**Background**

Drivers of small radio-controlled crawlers fit a powered winch to pull the vehicle out when it is stuck. They need a micro winch servo: a small geared electric drive that turns endlessly either way on command from a spare receiver channel. The user adds spool and line.

**Goals**

- Working line pull of 9 N on a 10 mm winding diameter, in short pulls.
- Stall torque of 0.147 N m at 6 V.
- Free line speed of at least 60 mm/s at 6 V.
- Stand still at a 1.5 ms pulse from 0 to 50 °C, with no trimming by the user.
- Survive a snagged line with the command held on.

**Constraints**

- Bracket: a bay 23.3 x 12.7 mm, open along one long side, in a plate up to 3 mm thick. Two 2 mm screws, supplied with the servo, stand 27.6 mm apart.
- At most 19 mm below the bracket plate and 34 mm in all along the output axis.
- At most 12 g with lead and screws.
- Output: 21-tooth micro servo spline, 4.8 mm across, which also takes the spool's own 2 mm tapping screw.
- Supply of 4.8 to 6 V from the receiver, at most 3.9 W at 6 V. Command pulses of 1 to 2 ms.
- Lead of at least 150 mm with a three-way JR-type plug for 0.64 mm square pins at 2.54 mm.
- Outdoor use in dust and damp air.
- 100,000 a year.

The maker moulds plastics and assembles small electromechanical goods. Its suppliers cover machined, formed, sintered, cast and sheet parts, circuit boards, motors, fasteners and cable.

## Design

**What the line asks of the output**

On a 10 mm winding diameter, 9 N needs 9 x 0.005 = 0.045 N m. The stall torque of 0.147 N m pulls 0.147 / 0.005 = 29 N, so stall sizes the teeth and shafts. A line speed of 60 mm/s is 60 / (π x 10) = 1.9 turns a second, or 115 rpm. The 3.9 W limit allows 0.65 A at 6 V.

A small brushed motor, 8 x 10 x 12 mm, turns at 34,000 rpm free. It gives about 0.77 mN m at stall behind the drive electronics. The gearing must therefore multiply torque by about 190 after losses.

**Gearing in a 12 mm wide case**

A worm would hold a parked load, which is attractive in a winch. At about 40% efficiency and the same reduction it gives 0.77 x 262 x 0.4 = 81 mN m, little more than half the stall torque. Spur gears win.

The bay allows a case of 22.8 x 12.2 mm, with 0.25 mm of room a side. Walls of 0.8 mm leave 10.6 mm inside, so wheels can be about 10 mm across and the axes 6 mm apart. Three equal stages would need 6.4 : 1 each. A 9-tooth pinion would then have a 1.6 mm pitch diameter, with only 0.28 mm between its pitch circle and the bore for a 1 mm pin. The last pinion cannot carry its load on that.

Four stages of 9:48, 9:39, 9:31 and 7:23 give 261.6 : 1. The last pinion's pitch diameter is 2.8 mm. At 73% efficiency the output has 0.77 x 261.6 x 0.73 = 147 mN m, and the free speed is 34,000 / 261.6 = 130 rpm.

**Motor below, gears above**

The motor stands upright at one end, so every axis is parallel. Laid flat it would need a crown or bevel stage, and the 19 mm below the bracket has room for it upright.

A deck across the case, 0.8 mm thick, carries motor and gears. It lies 1.1 mm below the upper seam, and that depth goes to the width of the gears. The wheels alternate between two axes: first and third gear on a pin, second and output gear on a shaft. Face widths grow with the load: 0.8, 1.2, 2.2 and 4.0 mm.

The case splits into three, because the deck must be reached from both sides. Four 1.2 x 20 screws run from the base through the middle case into the gear cover, where about 4 mm of thread holds.

**Torque, tooth by tooth**

| Axis | Stall torque | Free speed |
|---|---|---|
| Motor | 0.77 mN m | 34,000 rpm |
| First gear | 3.8 mN m | 6,380 rpm |
| Second gear | 15 mN m | 1,470 rpm |
| Third gear | 49 mN m | 427 rpm |
| Output | 147 mN m | 130 rpm |

The last mesh carries 0.147 / 0.0046 = 32 N along the pitch line, or 35 N along the 25° pressure line. The root stress there is an estimated 74 MPa. Nylon with 30% glass bears about 110 MPa when damp, so the second, third and output gears are PA6-GF30. The first gear sees an estimated 32 MPa against 45 for plain PA6, which is enough.

Brass would be stronger, but these three loaded gears hold about 0.57 cm³. Brass would add 0.57 x (8.5 - 1.4) = 4 g and break the mass limit.

**Two steel axles held by plastic**

The gear pin is 1.0 mm hardened stainless steel. Held only in the deck, it would have the 35 N on a 7.7 mm lever, which is 2,700 MPa. The cover therefore holds its top too. That seat takes about 25.7 N over 1.0 x 1.2 mm, or 21 MPa.

The output shaft stands still. It is 1.05 mm where the gears run and has a 1.8 mm tail pressed 6.5 mm deep into a ribbed boss. At stall the tooth loads bend it to an estimated 730 MPa, and the line's pull can add to that, so it is hardened as well. A flange sunk in the deck takes the push when a spool is fitted. The output gear meets the shaft's tip after 0.05 mm, before it can close the 0.1 mm gap to the second gear.

The line pulls sideways at mid-spline, 1.45 mm above the tower. A 5.0 mm journal in a 5.12 mm bore takes this pull, greased and without a bush. At stall the direct load is 29 / (5.0 x 1.65) = 3.5 MPa, before the overhang and the tooth load add to it.

**Making 100,000 a year**

The three case parts are injection moulded in PA6, with 0.5° draft on the walls and no side actions. The gears are moulded too. Wells 0.3 mm deep under the wheels sink the gate stubs clear of the neighbours. General moulding tolerances would loosen the press fits, so seats, bores and journals have their own bands, and the axes are held within a 0.1 mm zone.

Pin and shaft are formed from wire, knurled, hardened and ground on their running faces. The label is die-cut film, and the control board is two-layer FR4, populated in a panel. Motor, screws, plug housing, contacts and wire are bought.

**Neutral, stall and the lead**

A trimmer would need a hole in the case and a user to set it. Instead, a small controller stores its own count of a 1.500 ms pulse at the final test. Its clock drifts by about 2%, or 30 µs, against a dead band of 50 µs each way.

The controller also reads motor current. Chopping the drive to keep the servo's draw within 0.65 A, which only a cold motor would pass at stall, is not in the design yet. The controller cuts the drive after 0.25 s above 0.45 A, or after 2 s above 0.35 A, until the command returns to neutral.

The board lies under the motor, whose tabs solder straight into it. Three 1.1 mm wires rise from the board, bend at a 3.3 mm radius and leave at the lower seam. There two jaws close to 0.85 mm and pinch them by 0.25 mm, which keeps a tug off the solder.

**Building and opening it**

1. Press shaft and pin into the deck.
2. Press the pinion on the motor, and solder motor and lead to the board.
3. Press this core into the middle case from below.
4. Stack and grease the four gears, then fit the gear cover.
5. Lay the lead in its notch and fit the bottom cover. Its jaw strikes the motor if it is turned round.
6. Drive the four screws and apply the label. Latch the contacts in the plug, store neutral and test.

The label leaves the screw heads free. Undoing them gives access to gears and board, but the pressed parts are not meant to come out.

**Check against the brief**

- Working pull of 9 N: met by calculation. A third of stall, 0.049 N m, gives 9.8 N at about 0.3 A, below the 0.35 A cut-off.
- Stall torque of 0.147 N m: not shown. The sum only just reaches it, and the 73% efficiency is to be measured; if it is lower, ratio or motor must change. The output shaft's stress with the line's pull added to the tooth loads is to be worked out, then tested.
- Line speed of 60 mm/s: open, 68 mm/s before the gears' drag, which may take 8 mm/s at most and is to be tested.
- Neutral from 0 to 50 °C: 30 µs of drift within 50 µs, to be tested.
- Snagged line: to be tested. The glass-filled teeth bear about 1.5 times the stall load, but only an estimated 1.1 times if one tooth takes it all at its tip.
- Bay, screws, spline and plug: met. The case is 22.8 x 12.2 mm in a bay of 23.3 x 12.7 mm, and the holes are 27.6 mm apart. The 2 x 8 mm screws reach 5.8 mm past the tabs, through a 3 mm plate. The spline has 21 teeth, 4.8 mm across, and a 1.7 mm pilot for the spool's screw; the plug has three sockets at 2.54 mm.
- Depth below the bracket: met, 16.4 of 19 mm with the label. Total height: met, 30.1 of 34 mm.
- Mass of 12 g: met on the estimate of 9.5 g, to be weighed.
- Power of 3.9 W: missed in the cold. At room temperature a stall draws 0.63 A x 6 V = 3.8 W. At 0 °C a stalled motor would draw about 4.1 W, so the controller must be made to chop the drive and keep the servo's draw within 3.9 / 6 = 0.65 A, which takes nothing from the stall torque at room temperature. The limit is then to be tested in the cold. Running from 4.8 V and on pulses of 1 to 2 ms: to be tested.
- Lead of 150 mm: met, about 195 mm.
- Dust and damp: to be tested. Lips along part of the seams hinder dust, but lead notch and journal are unsealed, so there is no water rating.
- 100,000 a year: met by the processes chosen.

There is no brake. At neutral the shorted motor and gear friction resist, but a hanging load may creep. The buyer must say whether it has to be held, which would need a brake. There is no clutch either, so a rigid jam at full speed can exceed the tooth margin. The rotor's shock is to be worked out before release, and a clutch added if the teeth cannot bear it. Tolerances and bending can bring the contact ratio of the later stages from 1.2 to 1.4 down to about 1.0, which may make them run roughly near stall. If the worst case works out below 1.0, the 0.1 mm zone must shrink.

design.py (build123d, millimetres) builds the pieces and their assembly, and ends with product, the parts list, where each made piece names the folder of its shop programs. Its other words: bodies: what moves as one, the first standing still; joins: how the copies of a body hold; joints: a tree, each at 0 in the pose drawn; couples: gears, screws, belts and cables; cables: drawn only; order: each copy with the way it comes from, and how far; show: about six seconds of the product at work; beside: lies by the product; carries: the load of its use; yearly: how many are made in a year; spec: the ratings, loads, sizes and flows of such a product; drives: what moves each axis; tools: tool points with their payload; tolerances: datums, sizes and fits that matter, by piece.

FILE: design.py
"""Continuous-rotation micro a brushed motor, four moulded spur stages (261.6 : 1) and a control board in a three-part case."""

from math import acos, atan, cos, degrees, pi, radians, sin, tan
from typing import NamedTuple

from build123d import *


# Case. Its frame: Z from the base to the output, X along the case toward the output end, Y across.
CASE_L, CASE_W = 22.8, 12.2
CORNER_R, EDGE_R = 1.0, 0.3
LOWER_SEAM, UPPER_SEAM = 5.6, 16.3
COVER_TOP, TOWER_TOP, SPLINE_TOP = 22.8, 27.2, 30.0
BIG_TOWER_D, SMALL_TOWER_D = 11.8, 6.0
OUTPUT_X = 5.3
TAB_SPAN, TAB_T, TAB_R, TAB_SLIT = 32.3, 2.2, 0.6, 1.0
TAB_HOLE_D, TAB_HOLE_PITCH = 2.1, 27.6  # mounting pattern of the 9 g micro servo bay
WALL, TOWER_WALL, DRAFT, INNER_R = 0.8, 0.7, 0.5, 0.25
FIT = 0.05  # play a side at locating faces, whose thin walls give if it runs out
CLEAR = 0.15  # room round the motor and the shaft's flange
LEAD_IN, PIN_CHAMFER, BORE_CHAMFER = 0.3, 0.15, 0.1  # chamfers of locating faces, of pins and their holes, and of the finest bores
ROOM_L, ROOM_W, ROOM_R = CASE_L - 2 * WALL, CASE_W - 2 * WALL, 0.4
DECK_UNDER, DECK_TOP, CEILING = 14.4, 15.2, COVER_TOP - WALL  # the deck is sunk below the seam, which gives the gears their width
LIP_T, LIP_H, SIDE_LIP_L, END_LIP_L = 0.35, 0.6, 16.0, 6.0  # at each seam, lips on the inner half of the wall enter rebates
RIB_T, RIB_H = 0.7, 6.0  # under the deck
CRUSH_D, CRUSH, CRUSH_PITCH, CRUSH_POINT = 0.8, 0.05, 3.6, 0.8  # six round ribs grip the motor, each by CRUSH
LABEL_L, LABEL_W, LABEL_T, LABEL_R = 16.4, 10.6, 0.1, 0.5

# Case screws, 1.2 x 20, thread-forming
SCREW_X, SCREW_Y = 10.1, 4.8
SCREW_HEAD_D, SCREW_HEAD_H = 2.2, 0.7
RECESS_R, RECESS_H = 1.5, 0.7
SCREW_CROSS = (1.5, 0.5, 0.3)  # span, depth and width of the cross recess
SCREW_D, SCREW_L, SCREW_SHANK_D, SCREW_THREAD_L, SCREW_PITCH = 1.2, 20.0, 1.0, 5.5, 0.35
SCREW_HOLE_D, PILOT_D, PILOT_DEPTH, SCREW_BOSS_D = 1.35, 0.95, 5.2, 2.4
POST_R, GUIDE_D, GUIDE_SLOT = 1.3, 1.5, 0.9  # corner posts guide the screws; their slots are narrower than the shank


class Stage(NamedTuple):
    module: float
    pinion: int
    wheel: int
    face: float
    pressure_angle: float
    shift: float  # in modules; it thickens the pinion's teeth and thins the wheel's
    tips: tuple  # diameters of pinion and wheel
    feet: tuple  # diameters at which their flanks run into the round roots

    @property
    def centres(self):
        return self.module * (self.pinion + self.wheel) / 2

    @property
    def ratio(self):
        return self.wheel / self.pinion


# Gear train. Contact ratios are 1.38, 1.38, 1.36 and 1.20.
# The pinions keep 0.25, 0.40, 0.55 and 0.51 under their roots. At stall the roots, notch included, see 19, 41, 60 and 74 MPa of tension;
# the three last wheels are glass-filled and bear 110 when damp, and the first gear's plain nylon bears 45 and sees 32 in its pinion.
STAGE_1 = Stage(0.2, 9, 48, 0.8, 20, 0.5, (2.35, 9.86), (1.65, 9.22))
STAGE_2 = Stage(0.25, 9, 39, 1.2, 20, 0.5, (2.94, 10.06), (2.08, 9.29))
STAGE_3 = Stage(0.3, 9, 31, 2.2, 22.5, 0.45, (3.5, 9.7), (2.47, 8.75))
STAGE_4 = Stage(0.4, 7, 23, 4.0, 25, 0.3, (3.73, 9.84), (2.43, 8.55))
BACKLASH = 0.14  # in modules
PIN_X = OUTPUT_X - STAGE_4.centres
PINION_GROWTH = 0.02  # on its radius, as the motor pinion is pressed on; the motor stands off by as much
MOTOR_X = PIN_X - STAGE_1.centres - PINION_GROWTH
# Each gap keeps 0.15 when the wheels beside it have used up their end play and tilt.
DECK_GAP, FIRST_GAP, SECOND_GAP, THIRD_GAP = 0.35, 0.45, 0.55, 0.35  # over the deck and over each wheel
END_PLAY, OUTPUT_PLAY = 0.05, 0.1  # at each thrust face; above and below the output gear, which bottoms on its shaft's tip first
FIRST_Z = DECK_TOP + DECK_GAP  # underside of each wheel
SECOND_Z = FIRST_Z + STAGE_1.face + FIRST_GAP
THIRD_Z = SECOND_Z + STAGE_2.face + SECOND_GAP
OUTPUT_Z = THIRD_Z + STAGE_3.face + THIRD_GAP
THIRD_TOP = OUTPUT_Z + STAGE_4.face + END_PLAY
THRUST_H, THRUST_D = 0.2, 6.0  # the output gear's shoulder
TOWER_BOSS_Z = OUTPUT_Z + STAGE_4.face + THRUST_H + OUTPUT_PLAY
JOURNAL_D, TOWER_BORE = 5.0, 5.12
SPLINE_D, SPLINE_TEETH, SPLINE_ROOT_D, SPLINE_L = 4.8, 21, 4.3, 2.7  # 21T micro servo spline, takes the spool
SPLINE_FOOT, SPLINE_CREST = 0.8, 0.25  # a tooth's share of the pitch
SPOOL_PILOT_D, SPOOL_PILOT_DEPTH = 1.7, 4.0  # for the spool's 2 mm tapping screw
WEB_T, HUB_D, RIM_BORE, CORING_DRAFT, OUTPUT_BORE_DEPTH = 1.4, 3.0, 5.4, 3, 3.9  # the output wheel is cored from below
GATES, GATE_CIRCLE, WELL_D, WELL_DEPTH = 3, 6.2, 1.2, 0.3  # wells under each wheel sink the stubs of its gates
PINION_Z, PINION_CAP, PINION_PRESS = DECK_TOP, 0.8, 0.04  # the press holds 2 mN m when the bore is 0.02 large, damp and has crept; stall is 0.8

# Gear pin and output shaft
RUNNING_PLAY, KNURL_GRIP = 0.04, 0.05  # on the diameter
PIN_D, PIN_Z, PIN_TOP = 1.0, 12.9, 26.6
PIN_FOOT_D, PIN_FOOT_L, PIN_BOSS_D = 1.2, 2.5, 2.6  # the pin's knurled foot, and its bosses in deck and cover
PIN_L, PIN_BORE, PIN_SEAT_D = PIN_TOP - PIN_Z, PIN_D + RUNNING_PLAY, PIN_FOOT_D - KNURL_GRIP
TOP_SEAT_Z, TOP_SEAT_DEPTH, TOP_BOSS_CHAMFER = THIRD_TOP + END_PLAY, 1.5, 0.4  # holds the pin without play: 21 MPa at stall, 7 at the rated load
SHAFT_D, TAIL_D, TAIL_L, SHAFT_BOSS_D = 1.05, 1.8, 6.5, 3.6  # the shaft, its knurled tail and the deck's boss for it
FLANGE_D, FLANGE_T = 2.6, 0.4  # sunk in the deck, which so takes the push on the spline
SHAFT_BORE, TAIL_SEAT_D, FLANGE_Z = SHAFT_D + RUNNING_PLAY, TAIL_D - KNURL_GRIP, DECK_TOP - FLANGE_T
COLLAR_H = SECOND_Z - END_PLAY - FLANGE_Z
SHAFT_NOSE = OUTPUT_Z + OUTPUT_BORE_DEPTH - END_PLAY - FLANGE_Z - COLLAR_H
SHAFT_BOSS_Z = FLANGE_Z - TAIL_L

# Bands of the gear train's fits, under and over the size as drawn
BORE_BAND, JOURNAL_BAND = (-0.03, 0.03), (-0.04, 0.04)  # bores on the pin and the shaft; the output's journal and its bore
PINION_BAND = (-0.04, 0.02)  # the motor pinion's bore stays tight; it is conditioned in damp air before it is pressed on
SEAT_BAND, KNURL_BAND = (-0.05, 0.02), (-0.02, 0.03)  # the deck's three seats, and the knurls' crests, which stay tight in them
CENTRES_ZONE = 0.1  # holds the other axes to the gear pin's, in deck and cover

# Motor, M10 frame
MOTOR_D, MOTOR_FLATS, MOTOR_L, CAP_L, CAN_T = 10.0, 8.0, 12.0, 1.5, 0.4
BUSH_D, BUSH_H, BUSH_SEAT_D, BUSH_INSIDE, ROTOR_PLAY = 3.95, 0.6, 3.92, 1.0, 0.05
REAR_BOSS_D, REAR_BOSS_H, VENT_D, VENT_CIRCLE = 3.0, 0.7, 1.0, 6.4
MOTOR_SHAFT_D, MOTOR_BORE, MOTOR_SHAFT_L = 1.0, 1.04, 2.7
ARMATURE_D, ARMATURE_L, ARMATURE_Z, AIR_GAP = 6.4, 5.0, -4.9, 0.2
SHOE_T, POLE_T, POLE_GAP, MAGNET_W, MAGNET_L = 0.5, 0.9, 1.0, 5.4, 6.0
COIL_R, COIL_T, COIL_W, COIL_L = 1.6, 1.5, 2.4, 6.6
COMMUTATOR_D, COMMUTATOR_L, BRUSH_T, BRUSH_W, BRUSH_L, BRUSH_POST_H = 1.8, 2.4, 0.1, 0.8, 3.9, 1.8
TERMINAL_W, TERMINAL_T, TERMINAL_L, TERMINAL_PITCH = 1.2, 0.2, 1.5, 6.6

# Control board, in the case's X and Y
BOARD_L, BOARD_W, BOARD_T, BOARD_CORNER = 18.8, 9.5, 0.8, 1.4
BOARD_Z = DECK_UNDER - MOTOR_L - BOARD_T
BOARD_ROOM = 0.3  # the board hangs on the motor; this room under its corners takes the tolerances
BOARD_HOLE_D, TERMINAL_SLOT_L, TERMINAL_SLOT_W = 3.2, 1.7, 0.6
LEAD_PAD_X, LEAD_PAD_PITCH, LEAD_HOLE_D = 6.15, 1.6, 0.6

# Lead and JR servo plug: three sockets at 2.54 mm for 0.64 mm square pins
WIRE_D = 1.1
JAW_L, JAW_W, JAW_R = 1.6, 4.8, 0.25  # the end wall is thickened to two jaws with round edges
NOTCH_W, NOTCH_BELOW, NOTCH_ABOVE = 3.4, 0.3, 0.55  # on each side of the seam; the jaws pinch the ribbon by 0.25
PLUG_L, PLUG_W, PLUG_T, PLUG_PITCH, PLUG_KEY = 15.3, 7.6, 2.6, 2.54, 0.5
GRIP_L, GRIP_W, GRIP_STEP = 5.9, 8.1, 0.2
DIMPLE_D, DIMPLE_X = 0.7, 11.7
MOUTH, MOUTH_FLARE, FRONT_WALL = 0.9, 0.35, 0.8
CAVITY_W, CAVITY_H, LANCE_W, LANCE_L, LANCE_BARB, BARB_LAND, LANCE_RAMP = 1.8, 1.7, 1.2, 3.2, 0.4, 0.2, 1.4
CONTACT_L, CONTACT_T, SOCKET_W, SOCKET_L, TONGUE_L, TONGUE_RISE = 12.4, 0.2, 1.6, 5.2, 3.0, 0.55
CRIMP_D, CRIMP_L, CRIMP_X, CORE_D = 0.9, 2.0, 7.6, 0.4

# Mounting screws, 2 x 8, washer head
MOUNT_D, MOUNT_L, MOUNT_ROOT_D, MOUNT_PITCH, MOUNT_POINT = 2.0, 8.0, 1.5, 0.65, 1.6
MOUNT_FLANGE_D, MOUNT_FLANGE_T, MOUNT_HEAD_D, MOUNT_HEAD_H, MOUNT_HEAD_R = 4.5, 0.4, 3.5, 1.5, 0.7
MOUNT_CROSS = (2.5, 1.2, 0.5)

PLUG_AT = (47.8, -23.9, 70)
MOUNT_SCREWS_AT = [(13.6, 11.9, -77, 20), (18.3, 12.4, -128, 0)]
# The ribbon's middle wire: x, y, z, the ribbon's twist, and the wires' spacing
RIBBON = [(-5.9, 16.7, 5.8, -62, WIRE_D), (-7.3, 26.4, 4.2, -15, WIRE_D), (-9.7, 42.3, 1.8, 5, WIRE_D), (-10.6, 55.2, 1.4, 25, WIRE_D),
          (-7.6, 65.9, 2.5, 55, WIRE_D), (1.2, 76.5, 5.0, 80, WIRE_D), (13.0, 81.7, 7.5, 100, WIRE_D), (25.0, 80.7, 9.0, 128, WIRE_D),
          (33.8, 73.6, 9.0, 160, WIRE_D), (43.5, 57.2, 8.0, 190, WIRE_D), (54.0, 36.6, 6.5, 205, WIRE_D), (59.0, 22.3, 5.0, 232, WIRE_D),
          (59.3, 12.0, 4.0, 255, WIRE_D), (56.2, 2.1, 2.5, 225, WIRE_D), (54.4, -3.4, 1.7, 195, 1.3)]

BOTTOM = (Align.CENTER, Align.CENTER, Align.MIN)
TOP = (Align.CENTER, Align.CENTER, Align.MAX)
CROSS_WALL_X = MOTOR_X + MOTOR_FLATS / 2 + CLEAR + RIB_T / 2


def level(z):
    return Plane.XY.offset(z)


def polar(radius, angle):
    return radius * cos(angle), radius * sin(angle)


def screw_corners():
    return GridLocations(2 * SCREW_X, 2 * SCREW_Y, 2, 2)


def round_edges(part, z, diameter):
    """The circular edges of that diameter, give or take the draft, at height z."""
    return [e for e in part.edges().filter_by(GeomType.CIRCLE) if abs(e.arc_center.Z - z) < 1e-3 and abs(2 * e.radius - diameter) < 0.1]


def edges_at(part, z):
    return part.edges().filter_by_position(Axis.Z, z - 1e-3, z + 1e-3).filter_by(Plane.XY)


def involute_teeth(stage, count, shift, tip_d, foot_d, first_tooth):
    """A spur gear's outline, each root one arc that is tangent to both flanks; first_tooth is the angle at which one tooth stands."""
    pressure = radians(stage.pressure_angle)
    base_r, tip_r, foot_r = stage.module * count / 2 * cos(pressure), tip_d / 2, foot_d / 2
    start_r = max(base_r, foot_r)

    def slope(r):
        return acos(min(base_r / r, 1))

    def half_angle(r):
        return (pi / 2 + 2 * shift * tan(pressure) - BACKLASH / 2) / count + tan(pressure) - pressure - tan(slope(r)) + slope(r)

    radii = [start_r + (tip_r - start_r) * (k / 4) ** 1.5 for k in range(5)]
    step, foot, tip = 2 * pi / count, half_angle(start_r), half_angle(tip_r)
    with BuildLine() as tooth:
        for side in (-1, 1):
            Spline([polar(r, side * half_angle(r)) for r in radii], tangents=[polar(1, side * (half_angle(r) - slope(r))) for r in (start_r, tip_r)])
            if start_r > foot_r:
                Line(polar(foot_r, side * foot), polar(start_r, side * foot))
        ThreePointArc(polar(tip_r, -tip), (tip_r, 0), polar(tip_r, tip))
        TangentArc(polar(foot_r, foot), polar(foot_r, step - foot), tangent=polar(-1, foot - slope(foot_r)))
    with BuildSketch() as outline:
        make_face([edge.rotate(Axis.Z, first_tooth + k * 360 / count) for k in range(count) for edge in tooth.edges()])
    return outline.sketch


def pinion_teeth(stage, toward):
    """A tooth points toward the wheel."""
    return involute_teeth(stage, stage.pinion, stage.shift, stage.tips[0], stage.feet[0], toward)


def wheel_teeth(stage, toward):
    """A gap points toward the pinion."""
    return involute_teeth(stage, stage.wheel, -stage.shift, stage.tips[1], stage.feet[1], toward + 180 / stage.wheel)


def seam_lips(z, ends, play=0.0):
    """A lip on each side wall, and on the end walls named (-1 the motor's, 1 the output's); with play, the rebates for them."""
    with BuildPart() as lips:
        with BuildSketch(level(z)):
            with GridLocations(0, ROOM_W + LIP_T, 1, 2):
                Rectangle(SIDE_LIP_L + 2 * play, LIP_T + 2 * play)
            with Locations([(end * (ROOM_L + LIP_T) / 2, 0) for end in ends]):
                Rectangle(LIP_T + 2 * play, END_LIP_L + 2 * play)
        extrude(amount=LIP_H + 2 * play)
        if not play:
            outer = [e for e in edges_at(lips, z + LIP_H) if max(abs(e.center().X) - ROOM_L / 2, abs(e.center().Y) - ROOM_W / 2) > LIP_T - FIT]
            chamfer(outer, PIN_CHAMFER)
    return lips.part


def corner_patches(radius, z, beyond=-WALL / 2):
    """At each case screw, a patch of that radius round it which runs out into the walls, or so far beyond them."""
    reach = 2 * CORNER_R + WALL
    with BuildSketch(level(z)) as patches:
        with GridLocations(2 * SCREW_X + reach, 2 * SCREW_Y + reach, 2, 2):
            RectangleRounded(2 * radius + reach, 2 * radius + reach, radius)
        Rectangle(CASE_L + 2 * beyond, CASE_W + 2 * beyond, mode=Mode.INTERSECT)
    return patches.sketch


def screw_guides(end):
    """The posts' bores, from the lower seam to that height. Each is slotted toward the room, so that no thin web stands between it and the motor."""
    heading = degrees(atan(SCREW_Y / (SCREW_X + MOTOR_X)))
    corner = Location((-SCREW_X, -SCREW_Y), heading)
    with BuildPart() as guides:
        with BuildSketch(level(LOWER_SEAM)), Locations(corner):
            Circle(GUIDE_D / 2)
        extrude(amount=end - LOWER_SEAM, taper=DRAFT)
        with BuildSketch(level(LOWER_SEAM)), Locations(corner):
            Rectangle(POST_R + LEAD_IN, GUIDE_SLOT, align=(Align.MIN, Align.CENTER))
        extrude(amount=end - LOWER_SEAM, taper=DRAFT)
        mirror(about=Plane.YZ)
        mirror(about=Plane.XZ)
    return guides.part


def motor_room():
    """What the motor takes from the two posts beside it, at the lower seam."""
    with BuildSketch(level(LOWER_SEAM)) as room, Locations((MOTOR_X, 0)):
        Circle(MOTOR_D / 2 + CLEAR)
        Rectangle(MOTOR_FLATS, MOTOR_D, mode=Mode.INTERSECT)
    return room.sketch


def lead_jaw(z):
    with BuildSketch(level(z)) as jaw, Locations((CASE_L / 2 - JAW_L, 0)):
        Rectangle(JAW_L - WALL / 2, JAW_W, align=(Align.MIN, Align.CENTER))
    return jaw.sketch


def notch_mouths(part):
    """The edges over which the lead enters and leaves its notch."""
    near = part.edges().filter_by_position(Axis.X, CASE_L / 2 - JAW_L - FIT, CASE_L).filter_by_position(Axis.Z, LOWER_SEAM - NOTCH_BELOW, LOWER_SEAM + NOTCH_ABOVE + 1e-3)
    return [e for e in near if abs(e.center().Y) < NOTCH_W / 2 + FIT and e.bounding_box().size.X < FIT]


def tower(diameter, height, edge_r):
    with BuildPart() as post:
        with BuildSketch():
            Circle(diameter / 2)
        extrude(amount=height, taper=DRAFT)
        fillet(post.edges().group_by(Axis.Z)[-1], edge_r)
    return post.part


def make_gear_cover():
    towers = [(OUTPUT_X, BIG_TOWER_D), (PIN_X, SMALL_TOWER_D)]
    with BuildPart() as cover:
        with BuildSketch(level(UPPER_SEAM)):
            RectangleRounded(CASE_L, CASE_W, CORNER_R)
        extrude(amount=COVER_TOP - UPPER_SEAM, taper=DRAFT)
        fillet(cover.edges().group_by(Axis.Z)[-1], EDGE_R)
        for x, d in towers:
            with Locations((x, 0, CEILING)):
                add(tower(d, TOWER_TOP - CEILING, EDGE_R))
        # Mounting tabs, their holes slit to the tip
        with BuildSketch(level(UPPER_SEAM)):
            RectangleRounded(TAB_SPAN, CASE_W, TAB_R)
        extrude(amount=TAB_T, taper=DRAFT)
        with BuildSketch(level(UPPER_SEAM)), PolarLocations(TAB_HOLE_PITCH / 2, 2):
            Circle(TAB_HOLE_D / 2)
            Rectangle(TAB_SPAN - TAB_HOLE_PITCH, TAB_SLIT, align=(Align.MIN, Align.CENTER))
        extrude(amount=TAB_T, mode=Mode.SUBTRACT)
        # Gear room and the rooms in the towers
        with BuildSketch(level(UPPER_SEAM)):
            RectangleRounded(ROOM_L, ROOM_W, ROOM_R)
        extrude(amount=CEILING - UPPER_SEAM, taper=DRAFT, mode=Mode.SUBTRACT)
        fillet(edges_at(cover, CEILING), INNER_R)
        for x, d in towers:
            with Locations((x, 0, CEILING - INNER_R)):
                add(tower(d - 2 * TOWER_WALL, TOWER_TOP - COVER_TOP + INNER_R, INNER_R), mode=Mode.SUBTRACT)
        # Output bearing and the gear pin's upper seat
        for x, d, z in ((OUTPUT_X, TOWER_BORE + 2 * WALL, TOWER_BOSS_Z), (PIN_X, PIN_BOSS_D, TOP_SEAT_Z)):
            with BuildSketch(level(TOWER_TOP - WALL)), Locations((x, 0)):
                Circle(d / 2)
            extrude(amount=z - TOWER_TOP + WALL, taper=DRAFT)
            fillet(round_edges(cover, TOWER_TOP - WALL, d), INNER_R)
        chamfer(round_edges(cover, TOP_SEAT_Z, PIN_BOSS_D), TOP_BOSS_CHAMFER)
        with Locations((OUTPUT_X, 0, TOWER_BOSS_Z)):
            Cylinder(TOWER_BORE / 2, TOWER_TOP - TOWER_BOSS_Z, align=BOTTOM, mode=Mode.SUBTRACT)
        with Locations((PIN_X, 0, TOP_SEAT_Z)):
            Cylinder(PIN_D / 2, TOP_SEAT_DEPTH, align=BOTTOM, mode=Mode.SUBTRACT)
        chamfer(round_edges(cover, TOP_SEAT_Z, PIN_D), BORE_CHAMFER)
        # Screw bosses
        with BuildSketch(level(CEILING)), screw_corners():
            Circle(SCREW_BOSS_D / 2)
        extrude(amount=UPPER_SEAM - CEILING, taper=DRAFT)
        with Locations((0, 0, UPPER_SEAM)), screw_corners():
            Cylinder(PILOT_D / 2, PILOT_DEPTH, align=BOTTOM, mode=Mode.SUBTRACT)
        chamfer(round_edges(cover, UPPER_SEAM, PILOT_D) + round_edges(cover, TOWER_BOSS_Z, TOWER_BORE), PIN_CHAMFER)
        add(seam_lips(UPPER_SEAM, (-1, 1), FIT), mode=Mode.SUBTRACT)
    return cover.part


def crush_rib():
    """Hangs from z = 0, and ends in a point that leads the motor in."""
    with BuildPart() as rib:
        Cylinder(CRUSH_D / 2, RIB_H, align=TOP)
        chamfer(edges_at(rib, -RIB_H), CRUSH_POINT, LEAD_IN, reference=rib.faces().filter_by(GeomType.CYLINDER)[0])
    return rib.part


def make_middle_case():
    to_rib = CRUSH_D / 2 - CRUSH
    with BuildPart() as case:
        with BuildSketch(level(LOWER_SEAM)):
            RectangleRounded(CASE_L, CASE_W, CORNER_R)
        extrude(amount=UPPER_SEAM - LOWER_SEAM, taper=DRAFT)
        # The motor's room under the deck and the gears' tray above it
        for seam, deck in ((LOWER_SEAM, DECK_UNDER), (UPPER_SEAM, DECK_TOP)):
            with BuildSketch(level(seam)):
                RectangleRounded(ROOM_L, ROOM_W, ROOM_R)
            extrude(amount=deck - seam, taper=DRAFT, mode=Mode.SUBTRACT)
            fillet(edges_at(case, deck), INNER_R)
            extrude(corner_patches(POST_R, deck), amount=seam - deck, taper=DRAFT)
        extrude(motor_room(), amount=DECK_UNDER - LOWER_SEAM, taper=DRAFT, mode=Mode.SUBTRACT)
        add(seam_lips(UPPER_SEAM, (-1, 1)))
        add(seam_lips(LOWER_SEAM, (-1,), FIT), mode=Mode.SUBTRACT)
        # The lead's upper jaw
        extrude(lead_jaw(DECK_UNDER), amount=LOWER_SEAM - DECK_UNDER, taper=DRAFT)
        with Locations((CASE_L / 2, 0, LOWER_SEAM)):
            Box(2 * JAW_L, NOTCH_W, NOTCH_ABOVE, align=BOTTOM, mode=Mode.SUBTRACT)
        fillet(notch_mouths(case), JAW_R)
        # Bosses of the output shaft and the gear pin
        bosses = [(OUTPUT_X, SHAFT_BOSS_D, DECK_UNDER, SHAFT_BOSS_Z), (PIN_X, PIN_BOSS_D, DECK_UNDER, PIN_Z - WALL), (PIN_X, PIN_BOSS_D, DECK_TOP, FIRST_Z - END_PLAY)]
        for x, d, start, end in bosses:
            with BuildSketch(level(start)), Locations((x, 0)):
                Circle(d / 2)
            extrude(amount=end - start, taper=DRAFT)
        fillet(round_edges(case, DECK_UNDER, SHAFT_BOSS_D), INNER_R)
        # A cross wall closes the motor's pocket, and four ribs tie the shaft's boss to the walls
        with BuildSketch(level(DECK_UNDER)):
            with Locations((CROSS_WALL_X, 0), (OUTPUT_X, 0)):
                Rectangle(RIB_T, ROOM_W + WALL)
            with Locations((CROSS_WALL_X, 0)):
                Rectangle(ROOM_L / 2 - CROSS_WALL_X, RIB_T, align=(Align.MIN, Align.CENTER))
        extrude(amount=-RIB_H, taper=DRAFT)
        # Crush ribs, two on each flat of the motor and one on each round side; they grip, and so have no draft
        with Locations((MOTOR_X, 0, DECK_UNDER)):
            with GridLocations(MOTOR_FLATS + 2 * to_rib, CRUSH_PITCH, 2, 2):
                add(crush_rib())
            with GridLocations(0, MOTOR_D + 2 * to_rib, 1, 2):
                add(crush_rib())
        # Seats of the pin, of the shaft with its flange, and of the motor's bush
        with Locations((PIN_X, 0, PIN_Z)):
            Cylinder(PIN_SEAT_D / 2, FIRST_Z - PIN_Z, align=BOTTOM, mode=Mode.SUBTRACT)
        with Locations((OUTPUT_X, 0, FLANGE_Z)):
            Cylinder(FLANGE_D / 2 + CLEAR, FLANGE_T, align=BOTTOM, mode=Mode.SUBTRACT)
            Cylinder(TAIL_SEAT_D / 2, TAIL_L, align=TOP, mode=Mode.SUBTRACT)
        with Locations((MOTOR_X, 0, DECK_UNDER)):
            Cylinder(BUSH_SEAT_D / 2, DECK_TOP - DECK_UNDER, align=BOTTOM, mode=Mode.SUBTRACT)
        chamfer(round_edges(case, FLANGE_Z, TAIL_SEAT_D) + round_edges(case, FIRST_Z - END_PLAY, PIN_SEAT_D), PIN_CHAMFER)
        chamfer(round_edges(case, DECK_UNDER, BUSH_SEAT_D), BORE_CHAMFER)
        # Screw guides with funnels at the lower seam
        add(screw_guides(DECK_UNDER), mode=Mode.SUBTRACT)
        with Locations((0, 0, LOWER_SEAM)), screw_corners():
            Cylinder(SCREW_HOLE_D / 2, UPPER_SEAM - LOWER_SEAM, align=BOTTOM, mode=Mode.SUBTRACT)
            Cone(GUIDE_D / 2 + PIN_CHAMFER, SCREW_D / 2, 2 * LEAD_IN, align=BOTTOM, mode=Mode.SUBTRACT)
    return case.part


def make_bottom_cover():
    seat_top = BOARD_Z - BOARD_ROOM
    with BuildPart() as cover:
        with BuildSketch(level(LOWER_SEAM)):
            RectangleRounded(CASE_L, CASE_W, CORNER_R)
        extrude(amount=-LOWER_SEAM, taper=DRAFT)
        fillet(cover.edges().group_by(Axis.Z)[0], EDGE_R)
        with BuildSketch(level(LOWER_SEAM)):
            RectangleRounded(ROOM_L, ROOM_W, ROOM_R)
        extrude(amount=WALL - LOWER_SEAM, taper=DRAFT, mode=Mode.SUBTRACT)
        fillet(edges_at(cover, WALL), INNER_R)
        # Corner seats carry the screw heads, and posts on them guide the screws
        extrude(corner_patches(RECESS_R + WALL, WALL), amount=seat_top - WALL)
        extrude(corner_patches(POST_R, seat_top), amount=LOWER_SEAM - seat_top, taper=DRAFT)
        extrude(motor_room(), amount=seat_top - LOWER_SEAM, taper=DRAFT, mode=Mode.SUBTRACT)
        add(screw_guides(seat_top), mode=Mode.SUBTRACT)
        extrude(corner_patches(RECESS_R, 0, FIT), amount=RECESS_H, mode=Mode.SUBTRACT)
        with screw_corners():
            Cylinder(SCREW_HOLE_D / 2, seat_top, align=BOTTOM, mode=Mode.SUBTRACT)
        chamfer(round_edges(cover, RECESS_H, SCREW_HOLE_D), PIN_CHAMFER)
        add(seam_lips(LOWER_SEAM, (-1,)))
        # The lead's lower jaw; it strikes the motor if the cover is put on the wrong way round
        extrude(lead_jaw(WALL), amount=LOWER_SEAM - WALL, taper=DRAFT)
        with Locations((CASE_L / 2, 0, LOWER_SEAM)):
            Box(2 * JAW_L, NOTCH_W, NOTCH_BELOW, align=TOP, mode=Mode.SUBTRACT)
        fillet(notch_mouths(cover), JAW_R)
    return cover.part


def make_motor_pinion():
    """Pressed on the motor's plain shaft until its cap seats on the tip"""
    bore, depth = MOTOR_SHAFT_D - PINION_PRESS, DECK_UNDER + MOTOR_SHAFT_L - PINION_Z
    with BuildPart() as pinion:
        extrude(pinion_teeth(STAGE_1, 0), amount=depth + PINION_CAP)
        Cylinder(bore / 2, depth, align=BOTTOM, mode=Mode.SUBTRACT)
        chamfer(round_edges(pinion, 0, bore), BORE_CHAMFER)
    return pinion.part


def compound_gear(driven, from_angle, driving, to_angle, height, bore):
    """The wheel of one stage with the pinion of the next on top"""
    with BuildPart() as gear:
        extrude(wheel_teeth(driven, from_angle), amount=driven.face)
        extrude(pinion_teeth(driving, to_angle), amount=height)
        Cylinder(bore / 2, height, align=BOTTOM, mode=Mode.SUBTRACT)
        chamfer(round_edges(gear, 0, bore), BORE_CHAMFER)
        with PolarLocations(GATE_CIRCLE / 2, GATES):
            Cylinder(WELL_D / 2, WELL_DEPTH, align=BOTTOM, mode=Mode.SUBTRACT)
    return gear.part


def make_first_gear():
    return compound_gear(STAGE_1, 180, STAGE_2, 0, THIRD_Z - END_PLAY - FIRST_Z, PIN_BORE)


def make_second_gear():
    return compound_gear(STAGE_2, 180, STAGE_3, 180, OUTPUT_Z - OUTPUT_PLAY - SECOND_Z, SHAFT_BORE)


def make_third_gear():
    return compound_gear(STAGE_3, 0, STAGE_4, 0, THIRD_TOP - THIRD_Z, PIN_BORE)


def make_output_gear():
    """Last wheel, journal and spline in one, with no stop lug."""
    top = SPLINE_TOP - OUTPUT_Z
    step = 2 * pi / SPLINE_TEETH
    tooth = [(SPLINE_ROOT_D, -SPLINE_FOOT / 2), (SPLINE_D, -SPLINE_CREST / 2), (SPLINE_D, SPLINE_CREST / 2), (SPLINE_ROOT_D, SPLINE_FOOT / 2)]
    with BuildPart() as gear:
        extrude(wheel_teeth(STAGE_4, 180), amount=STAGE_4.face)
        with Locations((0, 0, STAGE_4.face)):
            Cylinder(THRUST_D / 2, THRUST_H, align=BOTTOM)
        Cylinder(JOURNAL_D / 2, top - SPLINE_L, align=BOTTOM)
        chamfer(round_edges(gear, top - SPLINE_L, JOURNAL_D), FIT)
        fillet(round_edges(gear, STAGE_4.face + THRUST_H, JOURNAL_D), PIN_CHAMFER)
        with BuildSketch(level(top - SPLINE_L)):
            Polygon([polar(d / 2, (k + part) * step) for k in range(SPLINE_TEETH) for d, part in tooth], align=None)
        extrude(amount=SPLINE_L)
        # Lead-in for the spool
        with BuildSketch(Plane.XZ):
            Polygon((SPLINE_D / 2 - LEAD_IN, top), (SPLINE_D / 2 + LEAD_IN, top - 2 * LEAD_IN), (SPLINE_D / 2 + LEAD_IN, top), align=None)
        revolve(axis=Axis.Z, mode=Mode.SUBTRACT)
        # Coring, gate wells, the shaft's bore and the spool screw's pilot
        with BuildSketch(Plane.XZ) as coring, Locations(((HUB_D + RIM_BORE) / 4, 0)):
            Trapezoid((RIM_BORE - HUB_D) / 2, STAGE_4.face - WEB_T, 90 - CORING_DRAFT, align=(Align.CENTER, Align.MIN))
            fillet(coring.vertices().group_by(Axis.Y)[-1], EDGE_R)
        revolve(axis=Axis.Z, mode=Mode.SUBTRACT)
        with PolarLocations(GATE_CIRCLE / 2, GATES):
            Cylinder(WELL_D / 2, WELL_DEPTH, align=BOTTOM, mode=Mode.SUBTRACT)
        Cylinder(SHAFT_BORE / 2, OUTPUT_BORE_DEPTH, align=BOTTOM, mode=Mode.SUBTRACT)
        with Locations((0, 0, top)):
            Cylinder(SPOOL_PILOT_D / 2, SPOOL_PILOT_DEPTH, align=TOP, mode=Mode.SUBTRACT)
        chamfer(round_edges(gear, 0, SHAFT_BORE) + round_edges(gear, top, SPOOL_PILOT_D), PIN_CHAMFER)
    return gear.part


def make_gear_pin():
    """Stands in the deck on its knurled foot, and carries the first and the third gear"""
    with BuildPart() as pin:
        Cylinder(PIN_FOOT_D / 2, PIN_FOOT_L, align=BOTTOM)
        Cylinder(PIN_D / 2, PIN_L, align=BOTTOM)
        chamfer(edges_at(pin, 0), PIN_CHAMFER)
        chamfer(edges_at(pin, PIN_L), BORE_CHAMFER)
    return pin.part


def make_output_shaft():
    """Pressed into the deck's boss; the second gear lies on its collar, and its tip takes the push on the output gear"""
    with BuildPart() as shaft:
        Cylinder(TAIL_D / 2, TAIL_L, align=TOP)
        Cylinder(FLANGE_D / 2, FLANGE_T, align=BOTTOM)
        Cylinder(TAIL_D / 2, COLLAR_H, align=BOTTOM)
        Cylinder(SHAFT_D / 2, COLLAR_H + SHAFT_NOSE, align=BOTTOM)
        chamfer(edges_at(shaft, -TAIL_L) + edges_at(shaft, COLLAR_H + SHAFT_NOSE), PIN_CHAMFER)
        fillet(round_edges(shaft, COLLAR_H, SHAFT_D), BORE_CHAMFER)
    return shaft.part


def make_control_board():
    with BuildPart() as board:
        with BuildSketch() as outline:
            Rectangle(BOARD_L, BOARD_W)
            chamfer(outline.vertices(), BOARD_CORNER)
            with Locations((MOTOR_X, 0)):
                Circle(BOARD_HOLE_D / 2, mode=Mode.SUBTRACT)
                with GridLocations(0, TERMINAL_PITCH, 1, 2):
                    SlotOverall(TERMINAL_SLOT_L, TERMINAL_SLOT_W, mode=Mode.SUBTRACT)
            with Locations((LEAD_PAD_X, 0)), GridLocations(0, LEAD_PAD_PITCH, 1, 3):
                Circle(LEAD_HOLE_D / 2, mode=Mode.SUBTRACT)
        extrude(amount=BOARD_T)
    return board.part


def make_label():
    with BuildPart() as label:
        with BuildSketch():
            RectangleRounded(LABEL_L, LABEL_W, LABEL_R)
        extrude(amount=LABEL_T)
    return label.part


def motor_section(z, inset=0.0):
    with BuildSketch(level(z)) as section:
        Circle(MOTOR_D / 2 - inset)
        Rectangle(MOTOR_FLATS - 2 * inset, MOTOR_D, mode=Mode.INTERSECT)
    return section.sketch


def make_motor_can():
    """Can, front bush and two magnets; the front face lies at z = 0"""
    with BuildPart() as can:
        extrude(motor_section(0), amount=CAP_L - MOTOR_L)
        fillet(edges_at(can, 0), CAN_T)
        extrude(motor_section(-CAN_T, CAN_T), amount=CAP_L + CAN_T - MOTOR_L, mode=Mode.SUBTRACT)
        with BuildSketch(level(ARMATURE_Z)):
            Circle(MOTOR_D / 2 - CAN_T / 2)
            Circle(ARMATURE_D / 2 + AIR_GAP, mode=Mode.SUBTRACT)
            Rectangle(MAGNET_W, MOTOR_D, mode=Mode.INTERSECT)
        extrude(amount=MAGNET_L / 2, both=True)
        with Locations((0, 0, BUSH_H)):
            Cylinder(BUSH_D / 2, BUSH_H + BUSH_INSIDE, align=TOP)
            Cylinder(MOTOR_BORE / 2, BUSH_H + BUSH_INSIDE, align=TOP, mode=Mode.SUBTRACT)
        chamfer(round_edges(can, BUSH_H, BUSH_D), PIN_CHAMFER)
        with PolarLocations(VENT_CIRCLE / 2, 4, 45):
            Cylinder(VENT_D / 2, CAN_T, align=TOP, mode=Mode.SUBTRACT)
    return can.part


def make_motor_end_cap():
    """End cap with rear bearing, two brushes and their solder tabs"""
    floor = WALL - MOTOR_L
    with BuildPart() as cap:
        extrude(motor_section(-MOTOR_L), amount=CAP_L)
        extrude(motor_section(floor, 2 * CAN_T), amount=CAP_L, mode=Mode.SUBTRACT)
        with Locations((0, 0, -MOTOR_L)):
            Cylinder(REAR_BOSS_D / 2, REAR_BOSS_H, align=TOP)
            with GridLocations(0, TERMINAL_PITCH, 1, 2):
                Box(TERMINAL_W, TERMINAL_T, TERMINAL_L, align=TOP)
        with Locations((0, 0, floor)):
            Cylinder(MOTOR_BORE / 2, WALL + REAR_BOSS_H / 2, align=TOP, mode=Mode.SUBTRACT)
            with GridLocations(0, TERMINAL_PITCH, 1, 2):
                Box(2 * TERMINAL_W, 2 * TERMINAL_T, BRUSH_POST_H, align=BOTTOM)
        with Locations((0, 0, floor + BRUSH_POST_H)), PolarLocations(COMMUTATOR_D / 2, 2), Locations((0, TERMINAL_PITCH / 2, 0)):
            Box(BRUSH_T, BRUSH_L, BRUSH_W, align=(Align.MIN, Align.MAX, Align.MAX))
    return cap.part


def make_motor_rotor():
    """Shaft, three wound poles, commutator and thrust washer"""
    tail = -MOTOR_L - REAR_BOSS_H / 2 + ROTOR_PLAY
    with BuildPart() as rotor:
        with BuildSketch(level(ARMATURE_Z)):
            Circle(ARMATURE_D / 2)
            Circle(ARMATURE_D / 2 - SHOE_T, mode=Mode.SUBTRACT)
            with PolarLocations(ARMATURE_D / 2, 3, 60):
                Rectangle(4 * SHOE_T, POLE_GAP, mode=Mode.SUBTRACT)
            with PolarLocations(0, 3):
                Rectangle((ARMATURE_D - SHOE_T) / 2, POLE_T, align=(Align.MIN, Align.CENTER))
        extrude(amount=ARMATURE_L / 2, both=True)
        with BuildSketch(level(ARMATURE_Z)), PolarLocations(COIL_R, 3):
            RectangleRounded(COIL_T, COIL_W, EDGE_R)
        extrude(amount=COIL_L / 2, both=True)
        with Locations((0, 0, tail)):
            Cylinder(MOTOR_SHAFT_D / 2, MOTOR_SHAFT_L - tail, align=BOTTOM)
        with Locations((0, 0, WALL - MOTOR_L + ROTOR_PLAY)):
            Cylinder(COMMUTATOR_D / 2, COMMUTATOR_L, align=BOTTOM)
        with Locations((0, 0, -BUSH_INSIDE - ROTOR_PLAY)):
            Cylinder(COMMUTATOR_D / 2, CAN_T, align=TOP)
        chamfer(edges_at(rotor, MOTOR_SHAFT_L), BORE_CHAMFER)
    return rotor.part


def cross_recess(span, depth, width):
    """A cross recess, with its mouth at z = 0."""
    with BuildPart() as recess:
        for plane in (Plane.XZ, Plane.YZ):
            with BuildSketch(plane):
                Polygon((-span / 2, 0), (-width / 2, -depth), (width / 2, -depth), (span / 2, 0), align=None)
            extrude(amount=width / 2, both=True)
        with Locations(Rot(0, 0, 45)):
            Cone(width / 3, span / 4, depth * 0.9, align=TOP)
    return recess.part


def make_case_screw():
    recess = cross_recess(*SCREW_CROSS)
    with BuildPart() as screw:
        Cylinder(SCREW_HEAD_D / 2, SCREW_HEAD_H, align=BOTTOM)
        fillet(screw.edges().group_by(Axis.Z)[-1], EDGE_R)
        Cylinder(SCREW_SHANK_D / 2, SCREW_L, align=TOP)
        with Locations((0, 0, -SCREW_L)):
            Cylinder(SCREW_D / 2, SCREW_THREAD_L, align=BOTTOM)
        chamfer(screw.edges().group_by(Axis.Z)[0], PIN_CHAMFER)
        with Locations((0, 0, SCREW_HEAD_H)):
            add(recess, mode=Mode.SUBTRACT)
    return screw.part


def make_mounting_screw():
    recess = cross_recess(*MOUNT_CROSS)
    root, crest = MOUNT_ROOT_D / 2, MOUNT_D / 2
    floor, mouth = 0.2 * MOUNT_PITCH, 0.47 * MOUNT_PITCH  # half widths of the thread's groove
    with BuildPart() as groove:
        with BuildLine() as turn:
            Helix(MOUNT_PITCH, MOUNT_PITCH, crest)
        with BuildSketch(Plane.XZ):
            Polygon((root, -floor), (crest + FIT, -mouth), (crest + FIT, mouth), (root, floor), align=None)
        sweep(path=turn.line, is_frenet=True)
    with BuildPart() as screw:
        with BuildSketch(Plane.XZ):
            Polygon((0, 0), (0, -MOUNT_L), (PIN_CHAMFER, -MOUNT_L), (crest, MOUNT_POINT - MOUNT_L), (crest, 0), align=None)
        revolve(axis=Axis.Z)
        for k in range(1, int(MOUNT_L / MOUNT_PITCH)):
            with Locations(Location((0, 0, -(k + 0.7) * MOUNT_PITCH), (0, 0, 20))):
                add(groove.part, mode=Mode.SUBTRACT)
        Cylinder(MOUNT_HEAD_D / 2, MOUNT_HEAD_H, align=BOTTOM)
        fillet(screw.edges().group_by(Axis.Z)[-1], MOUNT_HEAD_R)
        Cylinder(MOUNT_FLANGE_D / 2, MOUNT_FLANGE_T, align=BOTTOM)
        fillet(round_edges(screw, MOUNT_FLANGE_T, MOUNT_FLANGE_D), MOUNT_FLANGE_T / 2)
        with Locations((0, 0, MOUNT_HEAD_H)):
            add(recess, mode=Mode.SUBTRACT)
    return screw.part


def make_plug_housing():
    """X runs from the mouths to the wires; the two chamfers are the JR key."""
    lance_x = FRONT_WALL + SOCKET_L + FIT
    floor = (PLUG_T - CAVITY_H) / 2
    with BuildPart() as plug:
        with BuildSketch(Plane.YZ) as nose:
            Rectangle(PLUG_W, PLUG_T, align=(Align.CENTER, Align.MIN))
            chamfer(nose.vertices().group_by(Axis.Y)[-1], PLUG_KEY)
        extrude(amount=PLUG_L - GRIP_L)
        with Locations((PLUG_L - GRIP_L / 2, 0, 0)):
            Box(GRIP_L, GRIP_W, PLUG_T + GRIP_STEP, align=BOTTOM)
        with Locations((DIMPLE_X, 0, PLUG_T + GRIP_STEP)):
            Cylinder(DIMPLE_D / 2, GRIP_STEP, align=TOP, mode=Mode.SUBTRACT)
        with BuildSketch(Plane.YZ), Locations((0, PLUG_T / 2)), GridLocations(PLUG_PITCH, 0, 3, 1):
            Rectangle(MOUTH + 2 * MOUTH_FLARE, MOUTH + 2 * MOUTH_FLARE)
        extrude(amount=MOUTH_FLARE, taper=45, mode=Mode.SUBTRACT)
        with Locations((0, 0, PLUG_T / 2)), GridLocations(0, PLUG_PITCH, 1, 3):
            Box(2 * FRONT_WALL, MOUTH, MOUTH, mode=Mode.SUBTRACT)
            # Contact cavities
            with Locations((FRONT_WALL + PLUG_L / 2, 0, 0)):
                Box(PLUG_L, CAVITY_W, CAVITY_H, mode=Mode.SUBTRACT)
        # Windows in the underside, each with a lance that drops behind its contact
        with BuildSketch(), Locations((lance_x + LANCE_L, 0)), GridLocations(0, PLUG_PITCH, 1, 3):
            Rectangle(2 * LANCE_L, CAVITY_W, align=(Align.MAX, Align.CENTER))
        extrude(amount=floor, mode=Mode.SUBTRACT)
        for y in (-PLUG_PITCH, 0, PLUG_PITCH):
            with BuildSketch(Plane.XZ.offset(y)):
                Polygon((lance_x, 0), (lance_x + LANCE_L, 0), (lance_x + LANCE_L, floor), (lance_x + LANCE_RAMP, floor),
                        (lance_x + BARB_LAND, floor + LANCE_BARB), (lance_x, floor + LANCE_BARB), align=None)
            extrude(amount=LANCE_W / 2, both=True)
    return plug.part


def make_socket_contact():
    """Box socket with its spring tongue, conductor crimp and insulation crimp, along X"""
    inner = SOCKET_W - 2 * CONTACT_T
    with BuildPart() as contact:
        with BuildSketch(Plane.YZ):
            RectangleRounded(SOCKET_W, SOCKET_W, CONTACT_T)
            Rectangle(inner, inner, mode=Mode.SUBTRACT)
        extrude(amount=SOCKET_L)
        with Locations((CONTACT_L / 2, 0, SOCKET_W / 2)):
            Box(CONTACT_L, CRIMP_D, CONTACT_T, align=TOP)
        with BuildSketch(Plane.XZ), Locations((0, -inner / 2)):
            Polygon((0, 0), (CONTACT_T, 0), (TONGUE_L, TONGUE_RISE - CONTACT_T), (TONGUE_L, TONGUE_RISE), (0, CONTACT_T), align=None)
        extrude(amount=CRIMP_D / 2, both=True)
        with BuildSketch(Plane.YZ.offset(CRIMP_X)), Locations((0, (inner - CRIMP_D + CONTACT_T) / 2)):
            RectangleRounded(CRIMP_D + CONTACT_T, CRIMP_D, EDGE_R)
            Circle(CORE_D / 2, mode=Mode.SUBTRACT)
        extrude(amount=CRIMP_L)
        with BuildSketch(Plane.YZ.offset(CONTACT_L - CRIMP_L)):
            Circle(WIRE_D / 2 + CONTACT_T)
            Circle(WIRE_D / 2, mode=Mode.SUBTRACT)
        extrude(amount=CRIMP_L)
    return contact.part


CASE = Plane(origin=(0, 0, CASE_W / 2), x_dir=(0, 1, 0), z_dir=(-1, 0, 0)).location
PLUG = Location((*PLUG_AT[:2], 0), (0, 0, PLUG_AT[2]))
UP, DOWN = [-1, 0, 0], [1, 0, 0]  # toward the output, toward the base


def in_case(x, y, z):
    return CASE * Pos(x, y, z)


def point(place):
    return [round(v, 3) for v in place.position]


def lying_screw(x, y, heading, roll):
    tilt = degrees(atan((MOUNT_FLANGE_D - MOUNT_D) / 2 / (MOUNT_L - MOUNT_POINT)))
    return Pos(x, y, MOUNT_FLANGE_D / 2 * cos(radians(tilt))) * Rot(0, 0, heading) * Rot(0, 90 - tilt, 0) * Rot(0, 0, roll)


def wire(side):
    """One wire of the lead, from its pad to its contact: 1 orange, 0 red, -1 brown."""
    notch_z = LOWER_SEAM + (NOTCH_ABOVE - NOTCH_BELOW) / 2
    bend_r = notch_z - BOARD_Z - BOARD_T  # a quarter circle of three diameters' radius, from the upright hole to the jaws
    start = [in_case(LEAD_PAD_X, side * LEAD_PAD_PITCH, BOARD_Z + BOARD_T), in_case(LEAD_PAD_X + bend_r, side * WIRE_D, notch_z), in_case(CASE_L / 2, side * WIRE_D, notch_z)]
    end = [PLUG * Pos(x, side * PLUG_PITCH, PLUG_T / 2) for x in (PLUG_L, FRONT_WALL + CRIMP_X + CRIMP_L)]
    middle = [in_case(CASE_L / 2, 0, notch_z).position, *(Vector(row[:3]) for row in RIBBON), (PLUG * Pos(PLUG_L, 0, PLUG_T / 2)).position]
    points = [start[-1].position]
    for before, here, after, (*_, twist, spacing) in zip(middle, middle[1:], middle[2:], RIBBON):
        ahead = (after - before).normalized()
        left = Vector(0, 0, 1).cross(ahead).normalized()
        points.append(here + (left * cos(radians(twist)) + ahead.cross(left) * sin(radians(twist))) * side * spacing)
    points.append(end[0].position)
    free = [(here, (here - before).normalized() + (after - here).normalized()) for before, here, after in zip(points, points[1:], points[2:])]
    way = [(start[0].position, Vector(UP))] + [(p.position, Vector(0, 1, 0)) for p in start[1:]] + free + [(p.position, end[1].position - end[0].position) for p in end]
    return [["case", [round(v, 3) for v in p], [round(v, 3) for v in d.normalized()]] for p, d in way]

if __name__ == "__main__":
    case_screw, mounting_screw, contact = make_case_screw(), make_mounting_screw(), make_socket_contact()
    motor = in_case(MOTOR_X, 0, DECK_UNDER)
    assembly = Compound(children=[
        CASE * make_middle_case(),  # Middle case-1
        CASE * make_gear_cover(),  # Gear cover-1
        CASE * make_bottom_cover(),  # Bottom cover-1
        in_case(OUTPUT_X, 0, FLANGE_Z) * make_output_shaft(),  # Output shaft-1
        in_case(PIN_X, 0, PIN_Z) * make_gear_pin(),  # Gear pin-1
        motor * make_motor_can(),  # Motor can-1
        motor * make_motor_end_cap(),  # Motor end cap-1
        motor * make_motor_rotor(),  # Motor rotor-1
        in_case(MOTOR_X, 0, PINION_Z) * make_motor_pinion(),  # Motor pinion-1
        in_case(PIN_X, 0, FIRST_Z) * make_first_gear(),  # First gear-1
        in_case(OUTPUT_X, 0, SECOND_Z) * make_second_gear(),  # Second gear-1
        in_case(PIN_X, 0, THIRD_Z) * make_third_gear(),  # Third gear-1
        in_case(OUTPUT_X, 0, OUTPUT_Z) * make_output_gear(),  # Output gear-1
        in_case(0, 0, BOARD_Z) * make_control_board(),  # Control board-1
        *[CASE * corner * Location((0, 0, RECESS_H), (180, 0, 0)) * case_screw for corner in screw_corners()],  # Case screw
        in_case(0, 0, -LABEL_T) * make_label(),  # Label-1
        PLUG * make_plug_housing(),  # Plug housing-1
        *[PLUG * Pos(FRONT_WALL, side * PLUG_PITCH, PLUG_T / 2) * contact for side in (1, 0, -1)],  # Socket contact
        *[lying_screw(*at) * mounting_screw for at in MOUNT_SCREWS_AT],  # Mounting screw
    ])

MOTOR = "brushed DC motor M10, 8 x 10 x 12, 1 mm shaft, 6 V, 34000 rpm, stall 0.65 A and 0.8 mN m"
PLUG_BACK = [round(cos(radians(PLUG_AT[2])), 4), round(sin(radians(PLUG_AT[2])), 4), 0]


def hinge(name, x, z):
    return {"name": name, "type": "hinge", "on": "case", "moves": name, "at": point(in_case(x, 0, z)), "axis": UP}


def fit(diameter, x, z, band, **more):
    """The band of the round face of that diameter, about the axis at x."""
    return {"at": [round(x + diameter / 2, 3), 0, round(z, 3)], "size": list(band), **more}


product = {
    "name": "Micro continuous rotation",
    "yearly": 100000,
    "pieces": {
        "Middle case": {"folder": "middle_case", "material": "PA6", "finish": "#16181d plastic"},
        "Gear cover": {"folder": "gear_cover", "material": "PA6", "finish": "#16181d plastic"},
        "Bottom cover": {"folder": "bottom_cover", "material": "PA6", "finish": "#16181d plastic"},
        "Output shaft": {"folder": "output_shaft", "material": "stainless steel 420", "finish": "stainless steel"},
        "Gear pin": {"folder": "gear_pin", "material": "stainless steel 420", "finish": "stainless steel"},
        "Motor pinion": {"folder": "motor_pinion", "material": "PA6", "finish": "white plastic"},
        "First gear": {"folder": "first_gear", "material": "PA6", "finish": "white plastic"},
        "Second gear": {"folder": "second_gear", "material": "PA6-GF30", "finish": "white plastic"},
        "Third gear": {"folder": "third_gear", "material": "PA6-GF30", "finish": "white plastic"},
        "Output gear": {"folder": "output_gear", "material": "PA6-GF30", "finish": "white plastic"},
        "Control board": {"folder": "control_board", "material": "FR4", "finish": "green plastic"},
        "Label": {"folder": "label", "material": "PET", "finish": "#d8dadc plastic"},
        "Motor can": {"bought": MOTOR, "material": "steel", "finish": "zinc steel", "grams": 2.0},
        "Motor end cap": {"bought": MOTOR, "material": "PA6-GF30", "finish": "black plastic", "grams": 0.3},
        "Motor rotor": {"bought": MOTOR, "material": "steel", "finish": "copper", "grams": 0.9},
        "Case screw": {"bought": "thread-forming screw 1.2 x 20, cross-recess pan head, nickel plated", "material": "steel", "finish": "nickel", "grams": 0.15,
                       "threads": [{"male": True, "d": SCREW_D, "pitch": -SCREW_PITCH, "from": [0, 0, SCREW_THREAD_L - SCREW_L], "to": [0, 0, -SCREW_L]}]},
        "Mounting screw": {"bought": "tapping screw 2 x 8, cross-recess washer head, nickel plated", "material": "steel", "finish": "nickel", "grams": 0.2},
        "Plug housing": {"bought": "JR servo plug housing, 3 way, 2.54 mm", "material": "PBT", "finish": "#262b33 plastic", "grams": 0.25},
        "Socket contact": {"bought": "crimp socket contact for 0.64 mm square pins, 28 AWG, 3 A", "material": "phosphor bronze", "finish": "gold", "grams": 0.07},
    },
    "bodies": {
        "case": ["Middle case-1"],
        "output": ["Output gear-1"],
        "third gear": ["Third gear-1"],
        "second gear": ["Second gear-1"],
        "first gear": ["First gear-1"],
        "rotor": ["Motor rotor-1", "Motor pinion-1"],
    },
    "joins": [
        ["Gear pin-1", "Middle case-1", "press"],
        ["Output shaft-1", "Middle case-1", "press"],
        ["Motor can-1", "Middle case-1", "press"],
        ["Motor pinion-1", "Motor rotor-1", "press"],
        ["Motor end cap-1", "Control board-1", "solder"],
        ["Label-1", "Bottom cover-1", "glue"],
        *[[f"Socket contact-{n}", "Plug housing-1", "snap"] for n in (1, 2, 3)],
    ],
    "tolerances": {
        "Middle case": {"datums": [[0, CASE_W / 2 - WALL / 4, UPPER_SEAM], [PIN_X + PIN_SEAT_D / 2, 0, DECK_UNDER]],
                        "features": [fit(PIN_SEAT_D, PIN_X, DECK_UNDER, SEAT_BAND),
                                     fit(TAIL_SEAT_D, OUTPUT_X, DECK_UNDER, SEAT_BAND, position=CENTRES_ZONE),
                                     fit(BUSH_SEAT_D, MOTOR_X, DECK_UNDER + BUSH_H / 2, SEAT_BAND, position=CENTRES_ZONE)]},
        "Gear cover": {"datums": [[0, CASE_W / 2 - WALL / 4, UPPER_SEAM], [PIN_X + PIN_D / 2, 0, TOWER_TOP - WALL]],
                       "features": [fit(PIN_D, PIN_X, TOWER_TOP - WALL, BORE_BAND),
                                    fit(TOWER_BORE, OUTPUT_X, TOWER_TOP - WALL, JOURNAL_BAND, position=CENTRES_ZONE)]},
        "Gear pin": {"features": [fit(PIN_FOOT_D, 0, PIN_FOOT_L / 2, KNURL_BAND)]},
        "Output shaft": {"features": [fit(TAIL_D, 0, -TAIL_L / 2, KNURL_BAND)]},
        "Motor pinion": {"features": [fit(MOTOR_SHAFT_D - PINION_PRESS, 0, STAGE_1.face, PINION_BAND)]},
        "First gear": {"features": [fit(PIN_BORE, 0, STAGE_1.face, BORE_BAND)]},
        "Second gear": {"features": [fit(SHAFT_BORE, 0, STAGE_2.face, BORE_BAND)]},
        "Third gear": {"features": [fit(PIN_BORE, 0, STAGE_3.face, BORE_BAND)]},
        "Output gear": {"features": [fit(SHAFT_BORE, 0, OUTPUT_BORE_DEPTH / 2, BORE_BAND), fit(JOURNAL_D, 0, TOWER_TOP - WALL - OUTPUT_Z, JOURNAL_BAND)]},
    },
    "joints": [
        hinge("output", OUTPUT_X, TOWER_BOSS_Z),
        hinge("third gear", PIN_X, THIRD_Z),
        hinge("second gear", OUTPUT_X, SECOND_Z),
        hinge("first gear", PIN_X, FIRST_Z),
        hinge("rotor", MOTOR_X, DECK_UNDER),
    ],
    # Teeth, pins and journal run in a film of silicone grease, which is no piece here
    "couples": [
        {"follows": "third gear", "drive": "output", "ratio": -STAGE_4.ratio, "between": ["Third gear-1", "Output gear-1"]},
        {"follows": "second gear", "drive": "third gear", "ratio": -STAGE_3.ratio, "between": ["Second gear-1", "Third gear-1"]},
        {"follows": "first gear", "drive": "second gear", "ratio": -STAGE_2.ratio, "between": ["First gear-1", "Second gear-1"]},
        {"follows": "rotor", "drive": "first gear", "ratio": -STAGE_1.ratio, "between": ["Motor pinion-1", "First gear-1"]},
    ],
    # At 6 V bridge and shunt leave the motor 0.77 mN m: x 261.6 x 0.73 = 0.147 N m at stall, a third of it to work with; 34000 rpm / 261.6 = 130 rpm.
    # The duty is intermittent. The teeth bear 1.5 times the stall torque, and the controller ends a stall within 2 s; there is no clutch or limit switch.
    "drives": [{"joint": "output", "by": ["Motor can-1", "Motor rotor-1"], "rated": 0.049, "peak": 0.147, "speed": 780, "brake": False}],
    "tools": [{"on": "Output gear-1", "at": point(in_case(OUTPUT_X + 5, 0, SPLINE_TOP - SPLINE_L / 2)), "payload_kg": 0.9}],
    # Rails: +6V (4.8 to 6 V from the receiver, 0.12 A unloaded, 0.3 A at the rated load, 0.63 A stalled) by the red wire, back by the brown one, both 28 AWG;
    #        +3V3 (5 mA) from regulator U2, for controller U1.
    # Motor: its tabs are soldered into the board at M1. The bridge Q1 to Q4 (over 2 A) drives it, and shorts it at neutral; there is no other brake.
    # Stall: U1 reads the motor's current at shunt R1, from the zero that it takes at neutral. After 0.25 s over 0.45 A, or 2 s over 0.35 A
    #        (a warm motor on a low supply), it shorts the motor, until the command has been back at neutral.
    # Command: pulses of 1 to 2 ms by the orange wire to U1; there is no encoder. The final test sends 1.500 ms, and U1 stores its own count of that
    #        as neutral. Its clock then drifts by 2%, or 30 us, from 0 to 70 C.
    # Stop: within 50 us of neutral, when the pulses are lost, and while U1 is in reset, both high sides are off and the motor stands.
    "cables": [
        {"d": WIRE_D, "finish": "#f0a81c plastic", "through": wire(1)},
        {"d": WIRE_D, "finish": "#c8281e plastic", "through": wire(0)},
        {"d": WIRE_D, "finish": "#5e3a34 plastic", "through": wire(-1)},
    ],
    # The lead, its contacts crimped on, is soldered to the board with the motor and laid in the notch before the bottom cover
    "order": [
        {"put": ["Middle case-1"]},
        {"put": ["Output shaft-1"], "from": UP, "travel": 10},
        {"put": ["Gear pin-1"], "from": UP, "travel": 14},
        {"group": "core", "steps": [
            {"put": ["Motor can-1", "Motor end cap-1", "Motor rotor-1"]},
            {"put": ["Motor pinion-1"], "from": UP, "travel": 5},
            {"put": ["Control board-1"], "from": DOWN, "travel": 5}]},
        {"put": ["@core"], "from": DOWN, "travel": 18},  # pressed in on the end cap's rear boss, until the can meets the deck
        {"put": ["First gear-1"], "from": UP, "travel": 12},
        {"put": ["Second gear-1"], "from": UP, "travel": 12},
        {"put": ["Third gear-1"], "from": UP, "travel": 12},
        {"put": ["Output gear-1"], "from": UP, "travel": 12},
        {"put": ["Gear cover-1"], "from": UP, "travel": 16},
        {"put": ["Bottom cover-1"], "from": DOWN, "travel": 8},
        {"put": [f"Case screw-{n}" for n in (1, 2, 3, 4)], "from": DOWN, "travel": 23},
        {"put": ["Label-1"], "from": DOWN, "travel": 5},
        {"group": "plug", "steps": [{"put": ["Plug housing-1"]}, {"put": [f"Socket contact-{n}" for n in (1, 2, 3)], "from": PLUG_BACK, "travel": 17}]},
        {"put": ["@plug"], "from": [0, 0, 1], "travel": 10},
        {"put": ["Mounting screw-1", "Mounting screw-2"], "from": [0, 0, 1], "travel": 10},
    ],
    "show": [{"move": {"output": 400}, "seconds": 2.5, "steady": True}, {"move": {"output": 400}, "seconds": 1}, {"move": {"output": 0}, "seconds": 2.5, "steady": True}],
    # In use the two loose screws hold the tabs to a bracket.
    "beside": ["Mounting screw-1", "Mounting screw-2"],
    "carries": [{"on": ["Output gear-1"], "newtons": 9}],
    # It has no water rating: the case is unsealed at the lead's notch and the output journal.
    "spec": {"grams": 9.5, "volts": 6, "watts": 3.9, "loads": [{"joint": "output", "newton_metres": 0.147}]},
}
